**Background**

A small workshop sells mechanical music to collectors and gift buyers. It needs a table-top cylinder music box with six bells, a drum and a castanet that play along by themselves. The box is wound by hand and uses no electricity. Buyers want to watch it play, with a small ornamental figure among the bells. The workshop has wood and metal machining, sheet cutting, 3D printing and finishing, and buys in castings, mouldings, heat treatment, plating, springs and catalogue hardware.

**Goals**

- Play eight tunes in turn, or repeat one. When told to stop, finish the tune first.
- Each tune lasts 45 to 70 s, from fully wound to run down.
- One winding plays at least 12 tunes.
- The tuned notes span at least two octaves.
- Winding needs no loose part that can be lost, and at most 25 N of hand force.
- Winding and controls stay within reach while a clear cover keeps dust off the movement.

**Constraints**

- Volume: 60 a year.
- Closed size: at most 750 mm wide, 330 mm deep and 280 mm high.
- The box opens with its back wall 50 mm from a room wall, and its lids stay open unaided.
- Mass: at most 27 kg, for two people to lift.
- The winding handle withstands a careless 100 N pull anywhere in its travel, including when fully wound.
- It lives in heated rooms at 15 to 30 °C and 30 to 70 % humidity.
- A repairer can take the movement out whole without breaking a glued joint.
- It stands on a table; nothing else mates with it.

**Design reasoning**

## What the brief asks of the movement

Eight tunes must fit in a box 280 mm high, and one winding must play 12. The winder has two load cases: ordinary winding at up to 25 N, and a careless 100 N. On a 150 mm lever the second is 15 N·m. When the spring is fully wound, that torque passes through the ratchet and the winding stop into the standing gear train.

## Eight tunes on one cylinder

Each tune takes one turn and has its own track of pins. The cylinder slides 0.45 mm between tunes, 3.15 mm in all. A star wheel moves one of its eight points per turn, and its stepped cam pushes the cylinder along. A return spring brings it back after the eighth tune. The change falls in a 70° gap in which no pin plays.

| Choice | Taken | Rejected, and why |
|---|---|---|
| Eight tunes | Sliding cylinder, 56 mm over the pins | Tunes end to end round a fixed cylinder: 8 × 56 = 448 mm across, too tall |
| Drive | Barrel geared 80:14 to the cylinder | Barrel on the cylinder's axis: the spring gives about 8 turns, so 8 tunes |
| Winding | Fixed ratchet lever | Key: a loose part |
| Last step to the fan | Two-start worm, 22° lead | One start, 11°: about 33 % efficient when driven by its wheel, against 65 % (friction 0.12) |
| Case | Plywood | Solid boards: a 222 mm wall moves about 2 mm with the seasons |

## Keeping pins and teeth apart

Pins are 0.41 mm thick and tooth points 0.25 mm wide. The gap to the next tune's pins is 0.45 − 0.205 − 0.125 = 0.12 mm. The arbor therefore gets only 0.03 mm of end play at each shoulder, set with the bridges.

The comb has 63 teeth at 3.6 mm pitch: 21 notes, three teeth to each, from 262 to 1,975 Hz. The tunes share the three teeth in turn. It is cut from hardened 0.6 mm strip, so no later hardening can distort it. Free lengths run from 43.5 to 15.8 mm, and each pin lifts a tooth 0.45 mm.

## Percussion that ignores the tune change

Eighteen rockers under the cylinder work six bell hammers, six drum beaters and six castanet beaters. Each rocker is 4 mm wide and its pins wander ±1.58 mm as the cylinder shifts, so one set of pins serves all eight tunes. The price is one rhythm for all of them. A spring leaf throws each head forward when the rocker snaps off its pin.

## Motor and winding

The 22 × 0.6 mm mainspring, worked at 1,900 MPa, gives 1,900 × 22 × 0.6² / 6 = 2.5 N·m, or 17 N at the handle. Stopwork uses only three of its turns: 3 × 80 / 14 = 17 tunes. A stroke gains four of the 24 ratchet teeth, so winding takes 18 strokes.

At 100 N the driving click carries 15 N·m / 14.6 mm = 1,030 N. At the end of the stroke the lever meets a 6 mm banking pin with 15 / 0.0195 = 769 N. Acting 6.5 mm from the bridge, that bends the pin to about 236 MPa.

## Holding the tempo

Two gear pairs and the worm turn the fan 11 × 7.2 × 20 = 1,584 times a tune. At one tune a minute the fan takes an estimated 6 mW of the 46 mW that the wound spring supplies; friction, plucking and striking take the rest. The stop finger catches the fan, where the torque is least. A notched cam on the cylinder's arbor admits the finger only at the tune's end.

## A case in three bays

The glazed bay is 520 mm long. Two 6 mm partitions, two 41 mm side bays and two 18 mm walls make 650 mm; the lid overhangs to 673 mm. The winder and the two control levers stand in the side bays, outside the glass.

The cylinder, barrel and drum dip through windows in the bedplate, which keeps the case low. The windows also bring the plate from 11.6 to 7.1 kg. Four M5 screws hold it between the walls. If they carried the whole box, each would take 59 N.

## Pieces, materials and processes at 60 a year

| Pieces | Material | Process, and what it asks |
|---|---|---|
| Walls, lids, partitions | Plywood | Routed; rounded inside corners |
| Inlays | 1 mm veneer | Laser-cut for 1 mm recesses |
| Bedplate | Cast iron | Sand-cast, faced, drilled, tapped; pockets for holding screws |
| Bridges, posts, comb base, governor block | Brass C360 | Milled; bearing bores reamed |
| Cylinder, caps, barrel | Brass C360 | Turned; shoulders locate the fits |
| Wheels | Brass C360 | Turned and hobbed |
| Cylinder arbor, governor pinions | Steel C45 | Turned; pinions hobbed, with thinner shaft beside the teeth for run-out; long arbor ground |
| Ratchet, clicks, star, stopwork | Tool steel O1 | Milled, hardened |
| Comb, striker leaves | Spring steel | Laser-cut, each from one thickness of strip |
| Rockers, winding lever | Steel C45 | Laser-cut, pivots reamed |
| Fan, cock, control levers | Brass C260 | Laser-cut; upright parts bent |
| Bells | Phosphor bronze | Turned to a 1.5 mm wall, plated |
| Figure | Cast brass, gilt | Investment-cast; holes drilled after |
| Castanet | Beech, oak face | Turned and hollowed |

Bought parts are the mainspring, cylinder pins, shellac cement, endstone, glass, lock, strike plate, hinges, dowels, threaded rod, card pins, and standard washers and screws. The drum has leather skins with four tension screws, because humidity will slacken them.

## Order of assembly

1. Inlay the front wall and fit its lock. Glue the walls round the soundboard, then add the feet.
2. Screw the striker rail under the bedplate.
3. Pin and cement the cylinder. Fit its caps, arbor, spring, wheels and bridges, and mount it.
4. Mount the motor, governor and control levers, then the comb.
5. Mount the bells, drum and castanet.
6. Lower the movement into the case and drive the four case screws.
7. Add partitions, ledges, inner lid and outer lid.

## Check against the brief

| Target | Verdict |
|---|---|
| Eight tunes, repeat, stop at the end | Met: eight steps of 45°, a change lever and a notched stop cam |
| 45 to 70 s a tune | Missed by estimate: 55 to 90 s, slowest when run down; to be timed. Smaller fan vanes alone would still leave 90 × 45 / 55 = 74 s, so a longer mainspring, which loses less torque over three turns, must go with them; both sizes are to be worked out, and the spring must still fit its barrel |
| 12 tunes a winding | Met: 17 |
| Two octaves | Met: three octaves of C major, 21 notes |
| No loose winder | Met: the lever stays on its arbor |
| 25 N at the handle | To be tested; 17 N calculated |
| Controls in reach, dust cover shut | Reach met: both side bays lie outside the glass. Dust met in part: the ratchet and its clicks stand in the open left bay. A lift-out cover below the handle, in two halves whose felt lips meet round the lever, must close it. The handle rests 44 mm above the barrel's arbor, but the driving click's spring and its screw swing up to 55 mm above it and would catch in the felt, so another place for them has to be worked out first |
| 750 × 330 × 280 mm closed | Met: 673 × 296 × 247 mm |
| Opens 50 mm from a wall | Met: the lid reaches 40 mm behind the case |
| Lids stay open | Met: the outer stops at 95° with its weight 20 mm behind the pin; the inner leans on it at 99.4° |
| 27 kg | Met: 24 kg |
| 100 N on the handle | To be tested over the whole load path |
| Room climate | To be tested |
| Movement removable whole | Met: unscrew the inner lid and ledges, lift out the partitions, undo four case screws |

Other weak spots:

- The comb has no dampers, so a tooth still ringing may buzz when its next pin arrives. This stays open until a first comb has been heard playing repeated notes; if it buzzes, dampers must be added under those teeth before release.
- A beat is 9.5° of the cylinder, or 1.6 s at one tune a minute, so the arrangements are sparse.
- An error of 0.1 mm in a tooth's length shifts it 8 to 22 cents, so every comb is checked against a tuner.

The model that follows still has the old fan and mainspring, and its left bay is open. Both the tempo and the dust cover are things you asked for, so please hold its release until they are put right.

design.py (build123d, millimetres) builds the pieces and their assembly, and ends with product, the parts list, where each made piece names the folder of its shop programs. Its other words: bodies: what moves as one, the first standing still; joins: how the copies of a body hold; joints: a tree, each at 0 in the pose drawn; stops: copies that meet at the end of a range; couples: gears, screws, belts and cables; followers: pushed along until they touch; plucks: bent aside at the tip; springs: their two ends; order: each copy with the way it comes from, and how far; show: about six seconds of the product at work; teeth: the notes of a comb; pushed: stays until it is moved on; bends: pressed aside as the other moves; in_place: wound, tied or threaded where it sits; yearly: how many are made in a year; spec: the ratings, loads, sizes and flows of such a product. Part 1 of 3:

FILE: design.py
"""Eight-air cylinder music box with six bells, drum and castanet."""
from functools import cache
from math import acos, asin, atan2, cos, degrees, hypot, pi, radians, sin, sqrt, tan

from build123d import *


# Case
WIDTH, DEPTH, HEIGHT = 650, 280, 232
WALL, LIP, FOOT_H, CORNER_R = 18, 6, 10, 4
IN_X, IN_Y = WIDTH / 2 - WALL, DEPTH / 2 - WALL
FOOT_L, FOOT_W, FOOT_OUT = 75, 56, 4
BOARD_Z, BOARD_T, GROOVE = 16, 4, 6  # soundboard
PARTITION_X, PANEL_T, HOUSING, SHELF_Z = 260, 6, 4, 206
LEDGE_X, LEDGE_L, LEDGE_T, LEDGE_H, LEDGE_SCREWS = 155, 200, 8, 16, (-70, 70)  # under the inner lid, screwed so that the movement comes out
CASE_SCREW_X, WASHER_T = 242, 3.5
LOCK_L, LOCK_H, LOCK_T, LOCK_SCREW_X, KEY_Z = 94, 42, 1.5, 39, 210
STUD_X, STUD_IN, STRIKE_SCREWS = 21, 7, (-34, -8, 8, 34)
VENEER, INLAY_Z = 1, 122  # marquetry frames: length, height, width of the band
CROSSBAND, STRINGING, BORDER, LID_STRINGING = (608, 196, 11), (552, 146, 1.5), (252, 55, 5), (588, 224, 1.5)

# Stock hinges
STOP_HINGE_L = 60  # length along the pin
STOP_HINGE_W = 12  # leaf width from the pin's axis
STOP_HINGE_T = 3.4  # leaf thickness
STOP_HINGE_HEEL = 3.116  # how far the leaf reaches behind the pin's axis
STOP_HINGE_K = 5.6  # knuckle diameter
STOP_HINGE_PIN = 2.8  # pin diameter
STOP_HINGE_N = 5  # knuckles
STOP_HINGE_HX = 7.4  # screw holes from the pin's axis
STOP_HINGE_HY = [-23, 0, 23]  # screw holes along the pin, from the middle
STOP_HINGE_HOLE = 3.2  # screw hole
STOP_HINGE_SINK = 6.2  # countersink diameter
BRASS_BUTT_HINGE_L = 20  # length along the pin
BRASS_BUTT_HINGE_W = 15  # width, open flat
BRASS_BUTT_HINGE_T = 0.7  # leaf thickness
BRASS_BUTT_HINGE_K = 2.7  # knuckle diameter
BRASS_BUTT_HINGE_PIN = 1.3  # pin diameter
BRASS_BUTT_HINGE_N = 3  # knuckles
BRASS_BUTT_HINGE_HOLE = 2.3  # screw hole
BRASS_BUTT_HINGE_SINK = 3.7  # countersink diameter, 90 degrees
BRASS_BUTT_HINGE_HX = [4.6, 4.6]  # each hole of a leaf: from the pin's axis
BRASS_BUTT_HINGE_HY = [-6, 6]  # each hole of a leaf: along the pin, from the middle

# Lids
LID_L, LID_W, LID_BACK, LID_T, LID_OPEN = 673, 291, 5, 15, 95  # in front of the hinge's pin and behind it
CARD_L, CARD_W, CARD_T, CARD_PIN_IN = 184, 124, 0.5, 7
FRAME_L, FRAME_W, FRAME_T, RAIL, GUSSET, GLASS_T, GLASS_LAP = 518, 240, 9, 16, 54, 1.6, 5
GLASS_SEAT = GLASS_T + 2  # the pane lies clear of the card's pins when both lids are shut
TAB_T, TAB_W, TAB_GLUED, TAB_FREE = 1, 12, 9, 24  # its free end lies over the frame and leans on the open lid
HINGE_X, BUTT_X, BUTT_R, BUTT_IN = 213, 197, BRASS_BUTT_HINGE_K / 2, BRASS_BUTT_HINGE_HX[0]
BUTT = (IN_Y - BUTT_R, HEIGHT - 1.5)
LEDGE_Z, LEAN = BUTT[1] - FRAME_T - LEDGE_H / 2, radians(LID_OPEN - 90)
LID_PIN = DEPTH / 2 + LID_BACK * sin(LEAN)  # the open lid's back edge bears on the wall
FRAME_OPEN = LID_OPEN + degrees(asin(((LID_PIN - BUTT[0]) * cos(LEAN) - (HEIGHT - BUTT[1]) * sin(LEAN) - TAB_T) / FRAME_W))


def polar(r, angle, centre=(0, 0)):
    return centre[0] + r * cos(radians(angle)), centre[1] + r * sin(radians(angle))


# Bedplate and cylinder; axes along x are given as (y, z)
BED_L, BED_W, BED_Z, BED_T = 552, 2 * IN_Y - 0.3, 143, 12
BED_UNDER = BED_Z - BED_T
AXIS, TUBE_R, TUBE_WALL, TUBE_END, CAP_T, CAP_IN, SEAT_R = (-12, 157), 27, 2, 202, 2, 6, 25.3
PIN_HOLE, PIN_D, PIN_L, PIN_OUT = 0.4, 0.41, 2.5, 1  # the pins are driven into holes of the thinnest drill
PLAY, TIGHT, TURNED_TIGHT, CAP_TIGHT = 0.05, 0.02, 0.03, 0.09  # interference of ground seats and dowels, of small turned seats, and of caps
BRIDGE_T, BRIDGE_X, BRIDGE_SCREW = 8, (-244, 228), 7.5
END_PLAY = 0.03  # at each shoulder of the cylinder's arbor, set with the bridges; it keeps the teeth on one track
PINION_X, PINION_T, GREAT_X, GREAT_T, DETENT_X = -233, 9, 213, 4, 242.1
PLATE_T, SHOULDER, CLICK_HOLE = 3, 3.2, 6.5  # flat parts and the shoulder screws that they turn on

# Tune changer
PLAYED = 180
TRACK, STAR_AT, STAR_ANGLE, STAR_TURN, PEG_OUT = 0.45, 16, -60 - PLAYED, -25.6 - PLAYED, 5
STAR = polar(STAR_AT, STAR_ANGLE)
PEG, DRIVE_PIN = polar(5.4, STAR_TURN + 135, STAR), polar(18, STAR_ANGLE + 180)
CONTROL_X, KNOB_X, START_Y, CHANGE_Y, CONTROL_T, THROW = 254, 278, -60, 11, 2.5, 24
FINGER_Y = AXIS[0] + 23.3
STOP_SCREW = (226, FINGER_Y + 1.7)  # its head sets how deep the change lever's finger reaches into the star's way

# Gears: module, teeth, shift
BARREL_GEAR, PINION_GEAR = (1, 80, -0.3), (1, 14, 0.3)
GREAT_GEAR, SECOND_GEAR, SMALL_GEAR = (0.5, 110, -0.4), (0.5, 72, -0.4), (0.5, 10, 0.4)
WORM_GEAR, WORM_STARTS, WORM_D, BACKLASH = (0.8, 40, 0), 2, 4.2, 0.1
SMALL_BACKLASH = 0
HELIX = degrees(asin(WORM_STARTS * WORM_GEAR[0] / WORM_D))
LEAD = pi * WORM_D * tan(radians(HELIX))
WORM_WHEEL_R = WORM_GEAR[0] * WORM_GEAR[1] / 2 / cos(radians(HELIX))

BARREL_ANGLE, THIRD_ANGLE = 165, 165
BARREL = polar((BARREL_GEAR[1] + PINION_GEAR[1]) * BARREL_GEAR[0] / 2, BARREL_ANGLE, AXIS)
BARREL_X, BARREL_L, BARREL_FLOOR, BARREL_IN_R, CORE_R = -257, 32, 6, 31.5, 10
MOTOR_BRIDGE_X, MOTOR_SCREWS = (-269, -219), (-28, 6)
SPRING_W, SPRING_T, SPRING_TURNS = 22, 0.6, 13
RATCHET_TEETH, RATCHET_R, RATCHET_ROOT, CLICK_AT, CLICK_NOSE = 24, 16, 13.2, 22.5, 45
LEVER_X, LEVER_T, LEVER_L, LEVER_REST, SLACK = -278.5, 6, 150, 20, 3
STROKE, ARBOR_TURN = 4 * 360 / RATCHET_TEETH + 2 * SLACK, LEVER_REST + SLACK  # four teeth a stroke, and room at each end for a click to drop
BANKING_D, BANKING_R, BANKING_ANGLE, CROSS_AT, CROSS_ANGLE = 6, 19.5, -45, 21.5, 120
WIRE_D, WIRE_EYE, WIRE_HOOK, WIRE_L, WIRE_PRELOAD = 0.6, 2, 190, 22, 3.5
CLICK_WIRE, DETENT_WIRE = (CLICK_AT + 30, -4.3), (-31, -7)

# Governor
SECOND = polar((GREAT_GEAR[1] + SMALL_GEAR[1]) * GREAT_GEAR[0] / 2, 180, AXIS)
THIRD = polar((SECOND_GEAR[1] + SMALL_GEAR[1]) * SECOND_GEAR[0] / 2, THIRD_ANGLE, SECOND)
WORM = (230, THIRD[0] - WORM_WHEEL_R - WORM_D / 2)
BLOCK_X, BLOCK_L, BLOCK_Y, BLOCK_H, STEP_H = 209.5, 28.5, -106, 22, 11
SECOND_X, WHEEL_T, CHEEK_T = 221, 2, 4
BLOCK_SCREWS, CHEEK_SCREWS, COCK_SCREWS = ((6.5, 11), (22, 11)), ((5, 17.5), (14, 17.5)), (4.5, 11)
WORM_Z, FAN_Z, FAN_R, COCK_Z, COCK_T = BED_Z + STEP_H, 184, 22, 203, 2
DETENT, STOP_CAM_R = (-46, 170), 12

# Strikers
BELL_Y, BELL_Z, BELL_WALL, ROD_L = 80, 182, 1.5, 220
BELLS = {"large": (38, 28.5, 16, 51.2), "middle": (68, 25.5, 15, 80), "small": (96, 22.5, 13, 105.6)}  # crown's x, radius, depth, hammer's x
FIGURE_Y, FIST_X = 73, 22
DRUM_X, DRUM_Z, DRUM_R, DRUM_L, SKIN_T, HOOP_R, HOOP_W, TENSION_R, SPACER_L = -186, 155, 53, 35, 0.5, 54.5, 7, 58, 9
FACE_Y, CASTANET_X, CASTANET_Z, CASTANET_L = 60, 168, 182, 31
DRUM_Y = FACE_Y + SKIN_T + DRUM_L / 2
BEATER_PITCH, BEATER_L, HAMMER_R, STEM_D, CLEAR = 5.4, 12, 5, 1.6, 0.5
ROCKER, STEM_DROP, RAIL_X, RAIL_Y, RAIL_W, RAIL_H, RAIL_SCREWS = (11, 130), 5, (-226, 236), 6, 30, 12, (-218, 228)
LEAF_T, LEAF_SCREWS = 0.3, (-205, -166, -93, -65, 0, 65, 93, 148, 188)
STEMS = {name: (BELL_Y - r - HAMMER_R - CLEAR, BELL_Z) for name, (_, r, _, _) in BELLS.items()}  # where each head stands
STEMS |= {"drum": (FACE_Y - CLEAR - BEATER_L + 2.5, 166), "castanet": (FACE_Y - CLEAR - BEATER_L + 2.5, 178)}
STRIKERS = [(side * bell[3], name) for name, bell in BELLS.items() for side in (-1, 1)]
STRIKERS += [(x + (k - 2.5) * BEATER_PITCH, name) for name, x in (("drum", DRUM_X), ("castanet", CASTANET_X)) for k in range(6)]

# Comb and music
NOTES, TOOTH_PITCH, TOOTH_W, TIP_W, COMB_T = "CDEFGAB", 8 * TRACK, 3, 0.25, 0.6
COMB_X, COMB_Y, COMB_RISE, LIFT, COMB_SCREWS = 156, -102, 12, 0.45, range(-140, 141, 56)
TIP_Y = AXIS[0] - sqrt((TUBE_R + PIN_OUT) ** 2 - (COMB_RISE + LIFT) ** 2)
TOOTH_X = [x for k in range(-40, 41) if all(abs((x := (k + 0.5) * TOOTH_PITCH) - s) > 5.8 for s, _ in STRIKERS)]
SCALE = [261.6 * 2 ** (k // 7 + (0, 2, 4, 5, 7, 9, 11)[k % 7] / 12) for k in range(21)]  # three octaves of C major
TEETH = [(x, k * len(SCALE) // len(TOOTH_X)) for k, x in enumerate(TOOTH_X)]
ROOT_Y = [TIP_Y - round(sqrt(825000 * COMB_T / hz), 1) for hz in SCALE]
ROOT_W = (2.36, 2.35, 2.32, 2.3, 2.23, 2.19, 2.19, 2.17, 2.1, 2.07, 2.04, 1.99, 1.95, 1.93, 1.87, 1.83, 1.81, 1.75, 1.74, 1.68, 1.59)
AIRS = [("eefggfedccdeedd-eefggfedccdedcc-", "CGCGCGCC"), ("ccggaag-ffeeddc-ggffeed-ggffeed-", "CFFGCGCG"),
        ("cdeccdecefg-efg-gfecgfeccGc-cGc-", "CCCCCCGC"), ("cccde-d-ceddc---ddddA-A-dcBAG---", "CGGCDDDG"),
        ("gee-fdd-cdefggg-gee-fdd-ceggc---", "CGCGCGGC"), ("ccdecedGccdec-B-ccdefedcBGABc-c-", "CGCGCFGC"),
        ("gagfefg-def-efg-gagfefg-d-g-ec--", "CCGCCCGC"), ("cccdccG-AGABc-c-gfededc-AGABc-c-", "CCFCCGFC")]  # melody and bass
BEAT, FIRST_BEAT, COMB_ANGLE, STRIKE_ANGLE = 9.5, 12.5 - PLAYED, 180 - degrees(asin(COMB_RISE / (TUBE_R + PIN_OUT))), -58


def pinning():
    """Each pin's x and angle on the cylinder; every air has its own track."""
    pins = []
    for track, (melody, bass) in enumerate(AIRS):
        notes = [(beat, 7 + (NOTES + NOTES.lower()).index(n)) for beat, n in enumerate(melody) if n != "-"]
        notes += [(4 * bar + beat, NOTES.index(n) + up) for bar, n in enumerate(bass) for beat, up in ((0, 0), (2, 4))]
        for beat, note in notes:
            teeth = [x for x, n in TEETH if n == note]
            pins.append((teeth[track % len(teeth)] + track * TRACK, COMB_ANGLE + FIRST_BEAT + beat * BEAT))
    for k, (x, name) in enumerate(STRIKERS):
        beats = [2 * k, 2 * k + 16] if name in BELLS else [start + k % 6 / 2 for start in ((4, 20) if name == "drum" else (12, 28))]
        pins += [(x + 3.5 * TRACK, STRIKE_ANGLE + FIRST_BEAT + beat * BEAT) for beat in beats]
    return pins


PINS = pinning()
PAN_HEADS = {2: (4, 1.6), 2.5: (5, 2.1), 3: (5.6, 2.4), 4: (8, 3.1), 5: (9.5, 3.7)}  # ISO 7045
ON_END = (Align.CENTER, Align.CENTER, Align.MIN)
CUT = Mode.SUBTRACT


def on_x(x, at=(0, 0), turn=0, way=1):
    """The place of a piece whose own z lies along x."""
    return Plane((x, *at), (0, *polar(1, turn)), (way, 0, 0)).location


def on_y(x, y, z, way=-1):
    """The place of a piece whose own z lies along y and whose own y is up."""
    return Plane((x, y, z), (-way, 0, 0), (0, way, 0)).location


def outline(points):
    """A face through corners (x, y), or (x, y, radius) where they are rounded."""
    corners, ends = [Vector(*p[:2]) for p in points], []
    for k, (point, at) in enumerate(zip(points, corners)):
        a, b = ((corners[j % len(points)] - at).normalized() for j in (k - 1, k + 1))
        r, half = point[2] if len(point) > 2 else 0, radians(a.get_angle(b)) / 2
        ends.append((at + a * r / tan(half), at + (a + b).normalized() * (r / sin(half) - r), at + b * r / tan(half)) if r else (at,))
    edges = [Edge.make_three_point_arc(*e) for e in ends if len(e) > 1]
    edges += [Edge.make_line(e[-1], f[0]) for e, f in zip(ends, ends[1:] + ends[:1]) if (e[-1] - f[0]).length > 1e-6]
    return Face(Wire(edges))


def rect(x0, y0, x1, y1, r=0):
    return [(x0, y0, r), (x1, y0, r), (x1, y1, r), (x0, y1, r)]


def centred(length, width, r=0, y=0, x=0):
    return rect(x - length / 2, y - width / 2, x + length / 2, y + width / 2, r)


def mirrored(half):
    return half + [(-p[0], *p[1:]) for p in reversed(half) if p[0]]


def stepped(*steps):
    """The half section of a shaft; each step is its diameter and the z at which it ends."""
    starts = [0] + [z for _, z in steps]
    return [(0, 0), *[(d / 2, z) for (d, end), start in zip(steps, starts) for z in (start, end)], (0, starts[-1])]


def pad(shape, z0, z1, mode=Mode.ADD, plane=Plane.XY):
    with BuildSketch(plane.offset(z0)) as sketch:
        add(outline(shape) if isinstance(shape, list) else shape)
    extrude(sketch.sketch, z1 - z0, dir=plane.z_dir, mode=mode)


def turn(section, mode=Mode.ADD):
    revolve(Plane.XZ * outline(section), Axis.Z, mode=mode)


def drill(d, depth, *places, way=(0, 0, -1)):
    with Locations(*[Plane(p, z_dir=way) for p in places]):
        Cylinder(d / 2, depth, align=ON_END, mode=CUT)


def flange(at, heading, width, t, r, shape):
    """Bends a sheet up by 90 degrees from its edge at (x, y); shape is the flange, across and up from the bend's end."""
    edge = Plane((*at, 0), (*polar(1, heading + 90), 0), (*polar(1, heading), 0))
    revolve(edge * outline(rect(-width / 2, 0, width / 2, t)), Axis((*at, t + r), -edge.x_dir), 90)
    pad(shape, r, r + t, plane=edge.shift_origin((*at, t + r)))


def gear(module, teeth, shift, helix=0, backlash=BACKLASH):
    """An involute gear's outline, with a tooth on the x axis."""
    m, angle = module / cos(radians(helix)), atan2(tan(radians(20)), cos(radians(helix)))
    r = m * teeth / 2
    base, tip, root = r * cos(angle), r + module * (1 + shift), r - module * (1.25 - shift)
    half = lambda q: degrees((pi * m / 2 + 2 * shift * module * tan(angle) - backlash) / 2 / r + tan(angle) - angle - tan(acos(base / q)) + acos(base / q))
    low, edges = max(base, root), []
    flank = [(q, half(q)) for q in (low, (low + tip) / 2, tip)]
    for k in range(teeth):
        up, down = ([polar(q, 360 * k / teeth + side * a) for q, a in flank] for side in (-1, 1))
        gap = [down[0], *[polar(root, 360 * (k + j) / teeth + (1 - 2 * j) * flank[0][1]) for j in (0, 1) if root < base], polar(low, 360 * (k + 1) / teeth - flank[0][1])]
        edges += [Edge.make_three_point_arc(*up), Edge.make_line(up[2], down[2]), Edge.make_three_point_arc(*down), *map(Edge.make_line, gap, gap[1:])]
    return Face(Wire(edges))


def meshed(driver, phase, toward, follower):
    """The turn of a gear that lies in this direction from its mate."""
    return toward + 180 - (180 - (toward - phase) * driver[1]) / follower[1]


def tip_r(module, teeth, shift):
    return module * (teeth / 2 + 1 + shift)


def make_turned(section):
    with BuildPart() as piece:
        turn(section)
    return piece.part


def make_flat(shape, t):
    with BuildPart() as piece:
        pad(shape, 0, t)
    return piece.part


# ---------------------------------------------------------------- case
def band(length, height, width, y=0):
    return outline(centred(length, height, width / 2 + 1 if width < 2 else 1, y)) - outline(centred(length - 2 * width, height - 2 * width, 0.25 if width < 2 else 0, y))


KEYHOLE = mirrored([(2.5, KEY_Z - 9.5, 1.5), (1.6, KEY_Z - 3), (3, KEY_Z - 2, 2), (3, KEY_Z + 3, 2.9)])
PANEL = centred(BORDER[0] - 2 * BORDER[2], BORDER[1] - 2 * BORDER[2], 0, INLAY_Z)
LOCK_POCKETS = [(centred(LOCK_L, 2 * LOCK_H, 3, HEIGHT), LOCK_T), (centred(60, 2 * LOCK_H - 6, 3, HEIGHT), 9),
                (rect(-LOCK_L / 2, HEIGHT - LOCK_T, LOCK_L / 2, HEIGHT + 9, 2.1), 13)]
LOCK_SCREWS = [(side * LOCK_SCREW_X, HEIGHT - LOCK_H + 14) for side in (-1, 1)]


def wall(length):
    """A veneered plywood wall, inner face on z = 0, grooved for the soundboard."""
    pad(rect(-length / 2, FOOT_H, length / 2, HEIGHT), 0, WALL)
    pad(rect(-length, BOARD_Z, length, BOARD_Z + BOARD_T), 0, GROOVE, CUT)


def long_wall():
    wall(WIDTH)
    for side in (-1, 1):
        pad(rect(side * IN_X, 0, side * WIDTH, 2 * HEIGHT), 0, WALL - LIP, CUT)
        pad(rect(side * (PARTITION_X - 0.1), BED_Z - 5, side * (PARTITION_X + PANEL_T + 0.1), 2 * HEIGHT, 2.1), 0, HOUSING, CUT)
        drill(5.5, WALL, (side * CASE_SCREW_X, BED_Z - BED_T / 2, WALL))


def make_front_wall():
    with BuildPart() as front:
        long_wall()
        fillet(front.edges().filter_by(Axis.Y).group_by(Axis.Z)[-1], CORNER_R)
        for shape, depth in LOCK_POCKETS:
            pad(shape, 0, depth, CUT)
        drill(1.8, 9, *[(*p, LOCK_T) for p in LOCK_SCREWS], way=(0, 0, 1))
        drill(1.8, 9, *[(side * LEDGE_X + x, LEDGE_Z, 0) for side in (-1, 1) for x in LEDGE_SCREWS], way=(0, 0, 1))
        pad(KEYHOLE, 0, WALL, CUT)
        for recess in band(*CROSSBAND, INLAY_Z), band(*STRINGING, INLAY_Z), centred(*BORDER[:2], 1, INLAY_Z):
            pad(recess, WALL - VENEER, WALL, CUT)
    return front.part


def make_back_wall():
    with BuildPart() as back:
        long_wall()
        fillet(back.edges().filter_by(Axis.Y).group_by(Axis.Z)[-1], CORNER_R)
        for side in (-1, 1):
            pad(centred(STOP_HINGE_L + 5, 2 * STOP_HINGE_T, 2.1, HEIGHT, side * HINGE_X), WALL - STOP_HINGE_W, WALL, CUT)
            drill(2.1, 15, *[(side * HINGE_X + x, HEIGHT - STOP_HINGE_T, LID_PIN - IN_Y - STOP_HINGE_HX) for x in STOP_HINGE_HY], way=(0, -1, 0))
            drill(1.4, 10, *[(side * BUTT_X + x, BUTT[1] - BUTT_IN, 0) for x in BRASS_BUTT_HINGE_HY], way=(0, 0, 1))
    return back.part


@cache
def make_end_wall():
    with BuildPart() as end:
        wall(DEPTH - 2 * LIP)
    return end.part


def make_soundboard():
    return make_flat(centred(2 * (IN_X + GROOVE) - 1, 2 * (IN_Y + GROOVE) - 1), BOARD_T)


@cache
def make_foot():
    with BuildPart() as foot:
        pad(centred(FOOT_L, FOOT_W, 8), 0, FOOT_H)
        fillet(foot.edges().group_by(Axis.Z)[-1], 3)
        fillet(foot.edges().group_by(Axis.Z)[0], 3)
    return foot.part


def partition(y0, y1, height, r):
    """It stands on the bedplate, arched over what passes through it."""
    end = IN_Y + HOUSING - 0.3
    pad([(-end, BED_Z), (y0, BED_Z), (y0, BED_Z + height, r), (y1, BED_Z + height, r), (y1, BED_Z), (end, BED_Z), (end, HEIGHT - 0.5), (-end, HEIGHT - 0.5)], 0, PANEL_T)


def make_left_partition():
    with BuildPart() as panel:
        partition(-114, -32, 42, 10)
    return panel.part


def make_right_partition():
    with BuildPart() as panel:
        partition(START_Y - 14, CHANGE_Y + 14, 8, 4)
        pad(rect(-DEPTH, SHELF_Z, DEPTH, SHELF_Z + PANEL_T), PANEL_T / 2, PANEL_T, CUT)
    return panel.part


KNOB_W, KNOB_FOOT = 8, 14
SLOT_L = 2 * (KNOB_X - CONTROL_X + CONTROL_T / 2) * sin(radians(THROW / 2)) + KNOB_W * cos(radians(THROW / 2)) + PLAY


def make_shelf():
    with BuildPart() as shelf:
        pad(rect(PARTITION_X + PANEL_T / 2, 0.3 - IN_Y, IN_X - 0.3, IN_Y - 0.3), 0, PANEL_T)
        for y, more in (START_Y, 0), (CHANGE_Y, 1.2):  # the change lever reaches its stop screw first
            pad(centred(6, SLOT_L + more, 1, y + more / 2, KNOB_X - 0.5), 0, PANEL_T, CUT)
    return shelf.part

def make_ledge():
    with BuildPart() as ledge:
        pad(centred(LEDGE_L, LEDGE_H), 0, LEDGE_T)
        with Locations(*[(x, 0, LEDGE_T) for x in LEDGE_SCREWS]):
            CounterSinkHole(1.35, 2.5, counter_sink_angle=90)
    return ledge.part


def make_escutcheon():
    with BuildPart() as plate:
        pad(mirrored([(6, KEY_Z - 12.5, 0.5), (4, KEY_Z - 4, 0.5), (5.5, KEY_Z - 2.5, 4), (5.5, KEY_Z + 5.5, 5.4)]), 0, 1)
        pad(KEYHOLE, 0, 1, CUT)
    return plate.part


def make_crossband():
    return make_flat(band(*CROSSBAND, INLAY_Z) - outline(KEYHOLE), VENEER)

def make_stringing():
    return make_flat(band(*STRINGING, INLAY_Z), VENEER)


def make_panel_border():
    return make_flat(band(*BORDER, INLAY_Z), VENEER)


@cache
def spray():
    """A laurel spray on each side of a ribbon knot."""
    leaf = lambda length: Face(Wire([Edge.make_three_point_arc((-0.8, 0), (length / 2, y), (length, 0)) for y in (-2.6, 2.6)]))
    with BuildSketch() as leaves:
        Rectangle(204, 2.4)
        SlotOverall(9, 8, 90)
        for half in 0, 180:
            for k, x in enumerate(range(14, 90, 12)):
                for side, start in (1, x), (-1, x + 6):
                    with Locations(Rot(0, 0, half) * Location((start, 0), side * (46 - 2 * k))):
                        add(leaf(21 - k - 4 * (k % 2)))
            with Locations(Rot(0, 0, half) * Pos(100, 0)):
                add(leaf(17))
            with Locations(*[polar(10, half + lean) for lean in (58, 122)]):
                Circle(6.2)
    return Pos(0, INLAY_Z) * Face(leaves.face().outer_wire())


def make_panel():
    return make_flat(outline(PANEL) - spray(), VENEER)


def make_leaf_spray():
    return make_flat(spray(), VENEER)


CASE_WASHER = [(2.75, 0), (12, 0), (12, 1), (8, WASHER_T, 8), (4.75, WASHER_T), (2.75, WASHER_T - 2)]


def make_case_washer():
    return make_turned(CASE_WASHER)


# ---------------------------------------------------------------- lids, drawn shut with the hinge's pin on the x axis
CARD_PINS = [(i * (CARD_L / 2 - CARD_PIN_IN), j * (CARD_W / 2 - CARD_PIN_IN) - LID_W / 2) for i in (-1, 1) for j in (-1, 1)]
STRIKE_Y = -LID_PIN - IN_Y - STUD_IN


def make_lid():
    with BuildPart() as lid:
        pad(rect(-LID_L / 2, -LID_W, LID_L / 2, LID_BACK, 13), 0, LID_T)
        fillet(lid.edges().group_by(Axis.Z)[-1], 10)
        pad(band(*LID_STRINGING, -LID_W / 2), 0, VENEER, CUT)
        pad(centred(LOCK_L, 10, 2.1, STRIKE_Y), 0, LOCK_T, CUT)
        drill(1.4, 9, *[(x, STRIKE_Y, LOCK_T) for x in STRIKE_SCREWS], way=(0, 0, 1))
        for side in (-1, 1):
            pad(centred(STOP_HINGE_L + 3, 2 * STOP_HINGE_W + 0.4, 2.1, 0, side * HINGE_X), 0, STOP_HINGE_T, CUT)
            drill(2.1, 9, *[(side * HINGE_X + x, -STOP_HINGE_HX, STOP_HINGE_T) for x in STOP_HINGE_HY], way=(0, 0, 1))
    return lid.part


def make_lid_stringing():
    return make_flat(band(*LID_STRINGING, -LID_W / 2), VENEER)


def make_tune_card():
    with BuildPart() as card:
        pad(centred(CARD_L, CARD_W, 0, -LID_W / 2), 0, CARD_T)
        drill(1.5, CARD_T, *[(*p, CARD_T) for p in CARD_PINS])
    return card.part


def pane(gap):
    return centred(FRAME_L - 2 * (RAIL - GLASS_LAP + gap), FRAME_W - BUTT_R - 2 * (RAIL - GLASS_LAP + gap), 3, -(FRAME_W + BUTT_R) / 2)


def make_inner_lid():
    x, front, back = FRAME_L / 2 - RAIL, RAIL - FRAME_W, -BUTT_R - RAIL
    with BuildPart() as frame:
        pad(rect(-FRAME_L / 2, -FRAME_W, FRAME_L / 2, -BUTT_R), -FRAME_T, 0)
        pad(mirrored([(x - GUSSET, front, 4), (x, front + GUSSET, 4), (x, back - GUSSET, 4), (x - GUSSET, back, 4)]), -FRAME_T, 0, CUT)
        pad(pane(0), -GLASS_SEAT, 0, CUT)
        pad(rect(-x, front, x, back, 3), -FRAME_T, 1.5 - FRAME_T, CUT)
        drill(1.4, 8, *[(side * BUTT_X + x, -BUTT_R, -BUTT_IN) for side in (-1, 1) for x in BRASS_BUTT_HINGE_HY], way=(0, -1, 0))
    return frame.part


def make_lifting_tab():
    """It is glued under the frame's front rail and folded round its edge."""
    web, half = FRAME_T - 2 * TAB_T, TAB_W / 2
    with BuildPart() as tab:
        pad(centred(web, TAB_W), 0, TAB_T)
        flange((-web / 2, 0), 180, TAB_W, TAB_T, TAB_T, rect(-half, 0, half, TAB_GLUED))
        flange((web / 2, 0), 0, TAB_W, TAB_T, TAB_T, mirrored([(half, 0), (half - 1, TAB_FREE, 2)]))
    return tab.part


# ---------------------------------------------------------------- bedplate
DRUM_POST_X = [DRUM_X + side * (DRUM_R + SPACER_L + BRIDGE_T / 2) for side in (-1, 1)]
CASTANET_POST_Y = FACE_Y + CASTANET_L + BRIDGE_T / 2
UNDER_SCREWS = [(x + BRIDGE_T / 2, AXIS[0] + side * BRIDGE_SCREW) for x in BRIDGE_X for side in (-1, 1)]
UNDER_SCREWS += [(x + BRIDGE_T / 2, BARREL[0] + y) for x in MOTOR_BRIDGE_X for y in MOTOR_SCREWS]
UNDER_SCREWS += [(BLOCK_X + x, BLOCK_Y + y) for x, y in BLOCK_SCREWS]
UNDER_SCREWS += [(x, DRUM_Y + side * BRIDGE_SCREW) for x in DRUM_POST_X for side in (-1, 1)]
UNDER_SCREWS += [(CASTANET_X + side * BRIDGE_SCREW, CASTANET_POST_Y) for side in (-1, 1)] + [(0, FIGURE_Y)]
WINDOWS = [[(x, y, 3) for x, y in window] for window in (
    [(-210, -40), (208, -40), (208, -60), (227, -60), (227, -28), (220, -28), (220, 63), (-128, 63), (-128, 104), (-244, 104), (-244, 54), (-210, 54)],
    [(-259, -95), (-220, -95), (-220, -22), (-234, -22), (-234, -31), (-259, -31)])]
CLAMPS = [(side * x, y) for x, y in ((182, -100), (100, 100)) for side in (-1, 1)]
CLAMP_POCKET = [(0, 1.8), (10, 1.8, 2.5), (10.5, BED_T), (0, BED_T)]


def make_bedplate():
    pocket = make_turned(CLAMP_POCKET)
    with BuildPart() as bed:
        pad(centred(BED_L, BED_W), 0, BED_T)
        for window in WINDOWS:
            pad(window, 0, BED_T, CUT)
        with Locations(*[Location((*p, BED_T / 2), (angle, 0, 0)) for p in CLAMPS for angle in (0, 180)]):
            add(pocket, mode=CUT)
        drill(5.5, BED_T, *[(*p, BED_T) for p in CLAMPS])
        drill(4.3, BED_T, *[(*p, BED_T) for p in UNDER_SCREWS])
        drill(5, BED_T, *[(x, COMB_Y + 9, BED_T) for x in COMB_SCREWS])
        drill(4, BED_T, *[(x, RAIL_Y + RAIL_W / 2, BED_T) for x in RAIL_SCREWS])
        drill(3, BED_T, *[(CONTROL_X, y, BED_T) for y in (START_Y, CHANGE_Y)], (*STOP_SCREW, BED_T))
        for side in (-1, 1):
            drill(5, 13, *[(x, side * BED_W / 2, BED_T / 2) for x in (-CASE_SCREW_X, CASE_SCREW_X)], way=(0, -side, 0))
    return bed.part


def bridge(shape, bore, screws=(-BRIDGE_SCREW, BRIDGE_SCREW)):
    """An upright with its bore at the origin, screwed on from under the bedplate."""
    pad(shape, 0, BRIDGE_T)
    drill(bore, BRIDGE_T, (0, 0, BRIDGE_T))
    drill(4, 10, *[(x, shape[0][1], BRIDGE_T / 2) for x in screws], way=(0, 1, 0))


@cache
def make_post(height, bore):
    with BuildPart() as post:
        bridge(mirrored([(12, -height), (12, 12.5 - height, 2), (6.5, 12.5 - height, 2.5), (6.5, 8.5, 5.4)]), bore)
    return post.part


def make_cylinder_bridge():
    return make_post(AXIS[1] - BED_Z, 5)


PIVOT_SCREW, CLICK_SCREW, SCREW_PITCH = (3, 4, 4, 7), (5, 6, CLICK_HOLE, 8), 0.5  # thread, its length, the hole that turns on the shoulder, head


def shoulder_screw(d, length, hole, head):
    r, neck, shoulder = d / 2, d / 2 - 0.35, hole / 2 - 0.075
    return [(0, -length), (r - 0.3, -length), (r, 0.3 - length), (r, -1), (neck, -1), (neck, 0), (shoulder, 0), (shoulder, SHOULDER), (head / 2, SHOULDER), (head / 2, SHOULDER + 2), (0, SHOULDER + 2)]


@cache
def make_shoulder_screw(size):
    with BuildPart() as screw:
        turn(shoulder_screw(*size))
        pad(centred(10, 1), SHOULDER + 1, SHOULDER + 2, CUT)
    return screw.part


# ---------------------------------------------------------------- cylinder
def pin_place(x, angle):
    return Plane((x, *polar(TUBE_R + PIN_OUT, angle)), (1, 0, 0), (0, *polar(1, angle))).location


TUBE = [(r, side * z) for side, half in ((1, 1), (-1, -1)) for r, z in [(TUBE_R, TUBE_END), (SEAT_R, TUBE_END), (SEAT_R, TUBE_END - CAP_IN - 0.5), (TUBE_R - TUBE_WALL, TUBE_END - CAP_IN - 0.5)][::half]]
CAP = [(4, -CAP_IN), (SEAT_R - 0.3, -CAP_IN), (SEAT_R + CAP_TIGHT / 2, 1 - CAP_IN), (SEAT_R + CAP_TIGHT / 2, 0), (TUBE_R, 0), (TUBE_R, CAP_T), (4, CAP_T)]
CAM_PEG = [(0, 0), (1.5 + TIGHT / 2, 0), (1.5 + TIGHT / 2, CAP_IN + CAP_T + PEG_OUT - 0.6), (0.25, CAP_IN + CAP_T + PEG_OUT), (0, CAP_IN + CAP_T + PEG_OUT)]
CYLINDER_ARBOR = stepped(*[(d, x - BRIDGE_X[0]) for d, x in [(5 - PLAY, BRIDGE_X[0] + BRIDGE_T + END_PLAY), (6 + TIGHT, PINION_X + PINION_T), (8 - PLAY, GREAT_X),
                                                               (6 + TIGHT, BRIDGE_X[1] - END_PLAY), (5 - PLAY, DETENT_X), (4 + TIGHT, DETENT_X + PLATE_T)]])
RETURN_D, RETURN_WIRE, RETURN_L = 11, 0.9, -TUBE_END - CAP_T - PINION_X - PINION_T
HUB_L = BRIDGE_X[1] - GREAT_X - 1


def make_cylinder():
    with BuildPart() as tube:
        turn(TUBE)
        with Locations(*[on_x(0).inverse() * pin_place(*pin) * Pos(0, 0, -2) for pin in PINS]):
            Cylinder(PIN_HOLE / 2, 3, mode=CUT)
    return tube.part


def make_cylinder_arbor():
    return make_turned(CYLINDER_ARBOR)


def make_return_spring():
    return make_turned(rect(RETURN_D / 2 - RETURN_WIRE, 0, RETURN_D / 2, RETURN_L))


def make_cam_peg():
    return make_turned(CAM_PEG)


def make_left_cap():
    return make_turned(CAP)


def make_right_cap():
    with BuildPart() as cap:
        turn(CAP)
        drill(3, CAP_IN + CAP_T, (*PEG, CAP_T))
        drill(3.2, CAP_IN + CAP_T, (*DRIVE_PIN, CAP_T))
    return cap.part


def make_wheel(size, width, bore):
    with BuildPart() as wheel:
        pad(gear(*size), 0, width)
        drill(bore, width, (0, 0, width))
    return wheel.part


def make_cylinder_pinion():
    return make_wheel(PINION_GEAR, PINION_T, 6)


def make_great_wheel():
    with BuildPart() as wheel:
        pad(gear(*GREAT_GEAR), 0, GREAT_T)
        Cylinder(7, HUB_L, align=ON_END)
        drill(6, HUB_L, (0, 0, HUB_L))
        drill(3, GREAT_T, (*STAR, GREAT_T))
        drill(3 - TIGHT, GREAT_T, (*DRIVE_PIN, GREAT_T))
    return wheel.part


def make_star_wheel():
    lowest = GREAT_X - TUBE_END - CAP_T - PEG_OUT
    with BuildPart() as star:
        pad([(*polar(7, 22.5 * k), 1.1) if k % 2 else (*polar(11.6, 22.5 * k), 0.4) for k in range(16)], 0, PLATE_T)
        for k in range(len(AIRS)):  # the snail cam: one step for each air
            revolve(Plane.XZ.rotated((0, 0, 45 * k - 157.5)) * outline(rect(3.75, PLATE_T, 7, lowest + k * TRACK)), Axis.Z, 45)
        drill(4, PLATE_T, (0, 0, PLATE_T))
    return star.part


def make_stop_cam():
    with BuildPart() as cam:
        Cylinder(STOP_CAM_R, PLATE_T, align=ON_END)
        pad([(-6, STOP_CAM_R + 1), (-1.8, STOP_CAM_R - 3, 1.1), (2.2, STOP_CAM_R - 3, 1.1), (2.6, STOP_CAM_R + 1)], 0, PLATE_T, CUT)
        drill(4, PLATE_T, (0, 0, PLATE_T))
    return cam.part


def make_comb():
    points = [(COMB_X, ROOT_Y[-1]), (COMB_X, COMB_Y), (-COMB_X, COMB_Y), (-COMB_X, ROOT_Y[0])]
    for x, note in TEETH:
        side = [(TOOTH_W / 2, ROOT_Y[note]), (ROOT_W[note] / 2, ROOT_Y[note]), (TOOTH_W / 2, TIP_Y - 2.5), (TIP_W / 2, TIP_Y - 1.2), (TIP_W / 2, TIP_Y)]
        points += [(x + u, y) for u, y in mirrored(side)[::-1]]
    with BuildPart() as comb:
        pad(points, 0, COMB_T)
        drill(5.5, COMB_T, *[(x, COMB_Y + 9, COMB_T) for x in COMB_SCREWS])
    return comb.part


COMB_BASE_H, COMB_Z = AXIS[1] + COMB_RISE - BED_Z, AXIS[1] + COMB_RISE + COMB_T / 2


def make_comb_base():
    starts = [-COMB_X] + [min(x for x, n in TEETH if n == note) - TOOTH_W / 2 for note in range(1, len(SCALE))]
    back = [(COMB_X, COMB_Y), (-COMB_X, COMB_Y)]
    with BuildPart() as base:
        pad([*back, *[(x, y + 0.5) for x, y in zip(starts, ROOT_Y)], (COMB_X, ROOT_Y[-1] + 0.5)], 0, COMB_BASE_H - 2)
        pad([*back, *[(x, y) for *ends, y in zip(starts, starts[1:] + [COMB_X], ROOT_Y) for x in ends]], COMB_BASE_H - 2, COMB_BASE_H)  # the seat ends at each tooth's root
        drill(5.5, COMB_BASE_H, *[(x, COMB_Y + 9, COMB_BASE_H) for x in COMB_SCREWS])  # the clearance sets the tips to the pins
    return base.part


# ---------------------------------------------------------------- motor
HOOK_Z = (BARREL_L - BARREL_FLOOR + PLATE_T) / 2
DRUM_WALL = [(6, BARREL_L), (6, BARREL_L - BARREL_FLOOR), (BARREL_IN_R, BARREL_L - BARREL_FLOOR), (BARREL_IN_R, PLATE_T),
             (BARREL_IN_R + 1, PLATE_T), (BARREL_IN_R + 1, 0), (BARREL_IN_R + 3, 0), (BARREL_IN_R + 3, BARREL_L)]
BARREL_COVER = [(6, 0), (BARREL_IN_R + 1 + CAP_TIGHT / 2, 0), (BARREL_IN_R + 1 + CAP_TIGHT / 2, PLATE_T - 0.6), (BARREL_IN_R + 0.7, PLATE_T), (6, PLATE_T)]
ARBOR_X, FINGER_X, RATCHET_X = LEVER_X - 0.2, BARREL_X + BARREL_L + 0.1, MOTOR_BRIDGE_X[0] - PLATE_T - 0.1
BARREL_ARBOR = stepped(*[(d, x - ARBOR_X) for d, x in [(6.9, RATCHET_X - 0.2), (10 - PLAY, MOTOR_BRIDGE_X[0] + BRIDGE_T + 0.1), (12 - PLAY, BARREL_X + PLATE_T + 0.1),
                       (2 * CORE_R, FINGER_X - BARREL_FLOOR - 0.2), (12 - PLAY, FINGER_X), (10 - PLAY, MOTOR_BRIDGE_X[1] - 0.1), (5 - PLAY, MOTOR_BRIDGE_X[1] + BRIDGE_T)]])
SQUARE, SQUARE_R, SQUARES = 7, 0.6, [(RATCHET_X - 0.2, MOTOR_BRIDGE_X[0]), (FINGER_X, MOTOR_BRIDGE_X[1] - 0.1)]
SPRING_HOOK = stepped((3 + TURNED_TIGHT, 3), (3.6, 4), (5, 4.5))
HANDLE = [(0, 0), (4.5, 0), (4.5, 2), (2.5, 5, 3), (8.8, 20.5, 9), (4, 26, 4), (0, 26)]


def make_barrel():
    with BuildPart() as barrel:
        pad(gear(*BARREL_GEAR), BARREL_L - BARREL_FLOOR, BARREL_L)
        turn(DRUM_WALL)
        drill(12, BARREL_L, (0, 0, BARREL_L))
        drill(CLICK_SCREW[0], BARREL_FLOOR, (*polar(CROSS_AT, CROSS_ANGLE), BARREL_L))
        drill(3, 4, (BARREL_IN_R + 3, 0, HOOK_Z), way=(-1, 0, 0))
    return barrel.part


def make_barrel_cover():
    return make_turned(BARREL_COVER)


def make_barrel_arbor():
    with BuildPart() as arbor:
        turn(BARREL_ARBOR)
        for x0, x1 in SQUARES:
            pad(outline(centred(14, 14)) - outline(centred(SQUARE - 0.1, SQUARE - 0.1, SQUARE_R)), x0 - ARBOR_X, x1 - ARBOR_X, CUT)
        drill(4, 8, (0, 0, 0), way=(0, 0, 1))
        drill(3, 2 * CORE_R, (CORE_R, 0, BARREL_X + HOOK_Z - ARBOR_X), way=(-1, 0, 0))
    return arbor.part


def make_spring_hook():
    return make_turned(SPRING_HOOK)


def make_mainspring():
    inner, outer = CORE_R + 0.35 + SPRING_T / 2, BARREL_IN_R - SPRING_T / 2
    reach = [inner + (outer - inner) * k / (2 * SPRING_TURNS) for k in range(2 * SPRING_TURNS + 1)]
    with BuildPart() as spring:
        with BuildSketch(Plane.XY.offset(-SPRING_W / 2)):
            with BuildLine():
                for t in -SPRING_T / 2, SPRING_T / 2:
                    CenterArc((0, 0), inner + t, -30, 30)
                    for k, (a, b) in enumerate(zip(reach, reach[1:])):
                        CenterArc(((-1) ** k * (a - b) / 2, 0), (a + b) / 2 + t, 180 * (k % 2), 180)
                    CenterArc((0, 0), outer + t, 0, 12)
                for r, angle in (inner, -30), (outer, 12):
                    Line(polar(r - SPRING_T / 2, angle), polar(r + SPRING_T / 2, angle))
            make_face()
        extrude(amount=SPRING_W)
        for r, along in (inner, 3), (outer, -3):  # a keyhole at each end
            for d, angle in (4, degrees(along / 16 / r)), (5.2, degrees(along / r)):
                drill(d, 1.2, (*polar(r + SPRING_T / 2 + 0.1, angle), 0), way=(*polar(-1, angle), 0))
    return spring.part


MOTOR_BRIDGE = [(-54, BED_Z - BARREL[1]), (20, BED_Z - BARREL[1]), (20, -10, 6), (8, 12, 10), (-8, 12, 10), (-54, -10, 6)]
HOLDING_CLICK = polar(CLICK_AT, ARBOR_TURN + 180)

def make_barrel_bridge():
    with BuildPart() as plate:
        bridge(MOTOR_BRIDGE, 5, MOTOR_SCREWS)
    return plate.part


def make_click_bridge():
    with BuildPart() as plate:
        bridge(MOTOR_BRIDGE, 10, MOTOR_SCREWS)
        drill(CLICK_SCREW[0], BRIDGE_T, (*HOLDING_CLICK, BRIDGE_T))
        drill(3, BRIDGE_T, (Rot(0, 0, ARBOR_TURN + 180) * Pos(*CLICK_WIRE, BRIDGE_T)).position)
        drill(BANKING_D - TIGHT, BRIDGE_T, (*polar(BANKING_R, BANKING_ANGLE), BRIDGE_T))
    return plate.part

def make_ratchet():
    with BuildPart() as ratchet:
        pad([p for k in range(RATCHET_TEETH) for p in ((*polar(RATCHET_ROOT, 360 * k / RATCHET_TEETH), 0.8), polar(RATCHET_R, 360 * k / RATCHET_TEETH))], 0, PLATE_T)
        pad(centred(SQUARE, SQUARE, SQUARE_R), 0, PLATE_T, CUT)
    return ratchet.part


def make_click():
    nose = [polar(r, a, (-CLICK_AT, 0)) for r, a in ((RATCHET_R + 1, CLICK_NOSE), (RATCHET_ROOT, CLICK_NOSE), (RATCHET_R, CLICK_NOSE - 360 / RATCHET_TEETH + 2))]
    with BuildPart() as click:
        pad([nose[0], (*nose[1], 0.8), (*nose[2], 2), (-5.6, 4, 4), (-5.6, -5.6, 5.4), (3.8, -5.6, 3.5), (5.6, -2, 1.6), (10, -2, 0.5), (10, 1.5, 1.5), (5.5, 3.5, 2), (-4, 12.5, 5)], 0, PLATE_T)
        drill(CLICK_HOLE, PLATE_T, (0, 0, PLATE_T))
    return click.part


@cache
def make_wire_spring():
    with BuildPart() as spring:
        with BuildLine() as path:
            Line((-WIRE_L, WIRE_EYE), (0, WIRE_EYE))
            CenterArc((0, 0), WIRE_EYE, 90, -WIRE_HOOK)
        with BuildSketch(Plane.YZ.offset(-WIRE_L)), Locations((WIRE_EYE, 0)):
            Circle(WIRE_D / 2)
        sweep(path=path.line)
    return spring.part


def make_winding_lever():
    middle, gap = BANKING_ANGLE - LEVER_REST - STROKE / 2, 0.3
    arc = lambda r, half: Edge.make_three_point_arc(*[polar(r, middle + side * half) for side in (-1, 0, 1)])
    rim = arc(25.5, STROKE / 2 + 24)
    with BuildPart() as lever:
        with BuildSketch():
            add(outline([(-10, -9, 9), (58, -9, 40), (121, -38, 30), (LEVER_L + 12, 1, 5), (LEVER_L - 1, 9, 5), (119, -27, 24), (60, 5, 40), (-10, 11, 9)]))
            add(Face(Wire([Edge.make_line((-8, 0), rim @ 0), rim, Edge.make_line(rim @ 1, (22, 0)), Edge.make_line((22, 0), (-8, 0))])))
            SlotArc(arc(BANKING_R, STROKE / 2 - degrees((gap - 0.02) / BANKING_R)), BANKING_D + 2 * gap, mode=CUT)
        extrude(amount=LEVER_T)
        drill(7, LEVER_T, (0, 0, LEVER_T))
        drill(3.4, LEVER_T, (LEVER_L, 0, LEVER_T))
        drill(CLICK_SCREW[0], LEVER_T, (CLICK_AT, 0, LEVER_T))
        drill(3, LEVER_T, (*CLICK_WIRE, LEVER_T))
    return lever.part


def make_handle():
    with BuildPart() as handle:
        turn(HANDLE)
        drill(3, 9, (0, 0, 0), way=(0, 0, 1))
    return handle.part


GENEVA_R, LOCK_R, FINGER_T = CROSS_AT / sqrt(2), 11.5, 5.6


def make_stop_finger():  # stopwork
    with BuildPart() as finger:
        Cylinder(LOCK_R, FINGER_T, align=ON_END)
        pad([(0, -5), (GENEVA_R + 1.8, -1.8, 1.5), (GENEVA_R + 1.8, 1.8, 1.5), (0, 5)], 0, FINGER_T - SHOULDER)
        drill(2 * GENEVA_R + 0.8, SHOULDER, (CROSS_AT, 0, FINGER_T))
        with Locations((GENEVA_R, 0, 0)):
            Cylinder(1.5, FINGER_T, align=ON_END)
        pad(centred(SQUARE, SQUARE, SQUARE_R), 0, FINGER_T, CUT)
    return finger.part


def make_stop_cross():  # three hollow arms pass the finger and the full one stops it
    with BuildPart() as cross:
        with BuildSketch():
            Circle(GENEVA_R)
            with PolarLocations(CROSS_AT, 3, 90, 270):
                Circle(LOCK_R + 0.2, mode=CUT)
            with PolarLocations(CROSS_AT - 5, 4, 45):
                SlotCenterToCenter(2 * (GENEVA_R - 5) + 0.4, 3.3, mode=CUT)
        extrude(amount=PLATE_T)
        drill(CLICK_HOLE, PLATE_T, (0, 0, PLATE_T))
    return cross.part


# ---------------------------------------------------------------- governor
def pinion_arbor(*steps):
    """A pivot at each end, and between them these diameters up to these x."""
    start, end = BLOCK_X - PLATE_T, BLOCK_X + BLOCK_L
    return stepped(*[(d, x - start) for d, x in [(2 - PLAY, BLOCK_X + 0.1), *steps, (3 + TURNED_TIGHT, end - 0.1), (2 - PLAY, end + PLATE_T)]])


SECOND_TEETH, THIRD_TEETH = (GREAT_X + 0.3, GREAT_X + 5.5), (SECOND_X - 1.5, SECOND_X + 3.5)
SECOND_ARBOR = pinion_arbor((3.5, SECOND_TEETH[0]), (2 * tip_r(*SMALL_GEAR), SECOND_TEETH[1]), (4, SECOND_X))
THIRD_ARBOR = pinion_arbor((3.5, THIRD_TEETH[0]), (2 * tip_r(*SMALL_GEAR), THIRD_TEETH[1]), (4, WORM[0] - WHEEL_T / 2))
WORM_TIP, WORM_ROOT, THREAD = WORM_D + 2 * WORM_GEAR[0], WORM_D - 2.5 * WORM_GEAR[0], (THIRD[1] - WORM_Z - 5, THIRD[1] - WORM_Z + 5)
WORM_SHAFT = [(r, z - 4) for r, z in stepped((2 - PLAY, THREAD[0] + 4), (WORM_TIP, THREAD[1] + 4), (WORM_ROOT - 0.1, THREAD[1] + 8.5), (4, FAN_Z - WORM_Z + 4),
                                             (3 - PLAY, COCK_Z - WORM_Z + 3), (2 - PLAY, COCK_Z + COCK_T - WORM_Z + 3.9))]
WORM_SHAFT[1:2] = [(0.4, -4), (1 - PLAY / 2, -3.4)]  # it stands on a blunt point
GROOVE_TIP = LEAD / WORM_STARTS / 2 - 2.5 * WORM_GEAR[0] * tan(radians(20))


def make_pinion(arbor, teeth):
    z0, z1 = (x - BLOCK_X + PLATE_T for x in teeth)
    with BuildPart() as pinion:
        turn(arbor)
        pad(outline(centred(10, 10)) - gear(*SMALL_GEAR, backlash=SMALL_BACKLASH), z0, z1, CUT)
    return pinion.part


def make_second_pinion():
    return make_pinion(SECOND_ARBOR, SECOND_TEETH)


def make_third_pinion():
    return make_pinion(THIRD_ARBOR, THIRD_TEETH)


def make_second_wheel():
    return make_wheel(SECOND_GEAR, WHEEL_T, 3)


def make_worm_wheel():
    twist = degrees(WHEEL_T * tan(radians(HELIX)) / WORM_WHEEL_R)
    with BuildPart() as wheel:
        add(Solid.extrude_linear_with_rotation(Rot(0, 0, -twist / 2) * gear(*WORM_GEAR, HELIX), (0, 0, 0), (0, 0, WHEEL_T), twist))
        drill(3, WHEEL_T, (0, 0, WHEEL_T))
    return wheel.part


def make_worm():
    """Two right-handed starts, steep enough for the wheel to drive them."""
    wide = GROOVE_TIP / 2 + ((WORM_TIP - WORM_ROOT) / 2 + 0.2) * tan(radians(20))
    section = outline([(WORM_ROOT / 2, -GROOVE_TIP / 2), (WORM_TIP / 2 + 0.2, -wide), (WORM_TIP / 2 + 0.2, wide), (WORM_ROOT / 2, GROOVE_TIP / 2)])
    groove = Solid.sweep(Plane.XZ * section, Wire([Edge.make_helix(LEAD, LEAD, WORM_ROOT / 2)]), is_frenet=True)
    with BuildPart() as worm:
        turn(WORM_SHAFT)
        for k in range(-4, 3):
            add(Pos(0, 0, sum(THREAD) / 2 + k * LEAD / WORM_STARTS) * groove, mode=CUT)
    return worm.part


def make_governor_block():
    x, y = WORM[0] - BLOCK_X, WORM[1] - BLOCK_Y
    with BuildPart() as block:
        pad(rect(0, 0, BLOCK_L, y + 2.6), 0, STEP_H)
        pad(rect(0, 0, BLOCK_L, 19), STEP_H, BLOCK_H)
        drill(2, 4, (x, y, STEP_H))
        drill(4, 10, *[(*p, 0) for p in BLOCK_SCREWS], way=(0, 0, 1))
        drill(3, 6.5, *[(x, 0, z) for z in COCK_SCREWS], way=(0, 1, 0))
        for end, way in (0, 1), (BLOCK_L, -1):
            drill(3, 7, *[(end, *p) for p in CHEEK_SCREWS], way=(way, 0, 0))
    return block.part


def make_governor_cheek():
    holes = lambda *points: [(y - BLOCK_Y, z - BED_Z, CHEEK_T) for y, z in points]
    back = SECOND[0] + 4 - BLOCK_Y
    with BuildPart() as cheek:
        pad([(0, 0.5), (22, 0.5), (26, 4, 3), (back, 4, 2), (back, 32, 4), (back - 16, 32, 6), (30, BLOCK_H + 2, 10), (0, BLOCK_H + 1, 2)], 0, CHEEK_T)
        drill(2, CHEEK_T, *holes(SECOND, THIRD))
        drill(3, CHEEK_T, *holes(DETENT, (DETENT[0] + DETENT_WIRE[0], DETENT[1] + DETENT_WIRE[1])))
        drill(3.2, CHEEK_T, *[(*p, CHEEK_T) for p in CHEEK_SCREWS])
    return cheek.part


def make_fan():
    """Its cross bar is also the stop tail."""
    with BuildPart() as fan:
        pad(centred(2 * FAN_R, 5), 0, 0.5)
        for side in (-1, 1):
            flange((side * (FAN_R + 4) / 2, side * 2.5), 90 * side, FAN_R - 4, 0.5, 0.5, [(2 - FAN_R / 2, 0), (FAN_R / 2 - 2, 0), (FAN_R / 2 - 2, 15, 2), (2 - FAN_R / 2, 15, 2)])
        drill(3, 0.5, (0, 0, 0.5))
    return fan.part


COCK_REACH, JEWEL_SCREW = WORM[1] - BLOCK_Y, 8


def make_cock():
    """The bracket over the fan, drawn on its back with the worm's pivot at the origin."""
    drop = COCK_Z - BED_Z
    with BuildPart() as cock:
        pad([(-5, -4, 3), (COCK_REACH - 2, -6), (COCK_REACH - 2, 6), (-5, 4, 3)], 0, COCK_T)
        flange((COCK_REACH - 2, 0), 0, 12, COCK_T, 2, rect(-6, 0, 6, drop - 2.5))
        drill(2, COCK_T, (0, 0, COCK_T), (JEWEL_SCREW, 0, COCK_T))
        drill(3.4, COCK_T, *[(COCK_REACH, 0, drop + COCK_T - z) for z in COCK_SCREWS], way=(1, 0, 0))
    return cock.part


def make_endstone_plate():
    with BuildPart() as plate:
        pad(rect(-4, -4, JEWEL_SCREW + 4, 4, 3.9), 0, COCK_T)
        drill(4 + PLAY, COCK_T, (0, 0, COCK_T))
        drill(2.4, COCK_T, (JEWEL_SCREW, 0, COCK_T))
    return plate.part


NOSE, DETENT_FOOT = (AXIS[0] - DETENT[0], AXIS[1] + STOP_CAM_R + 1.8 - DETENT[1]), -8.6
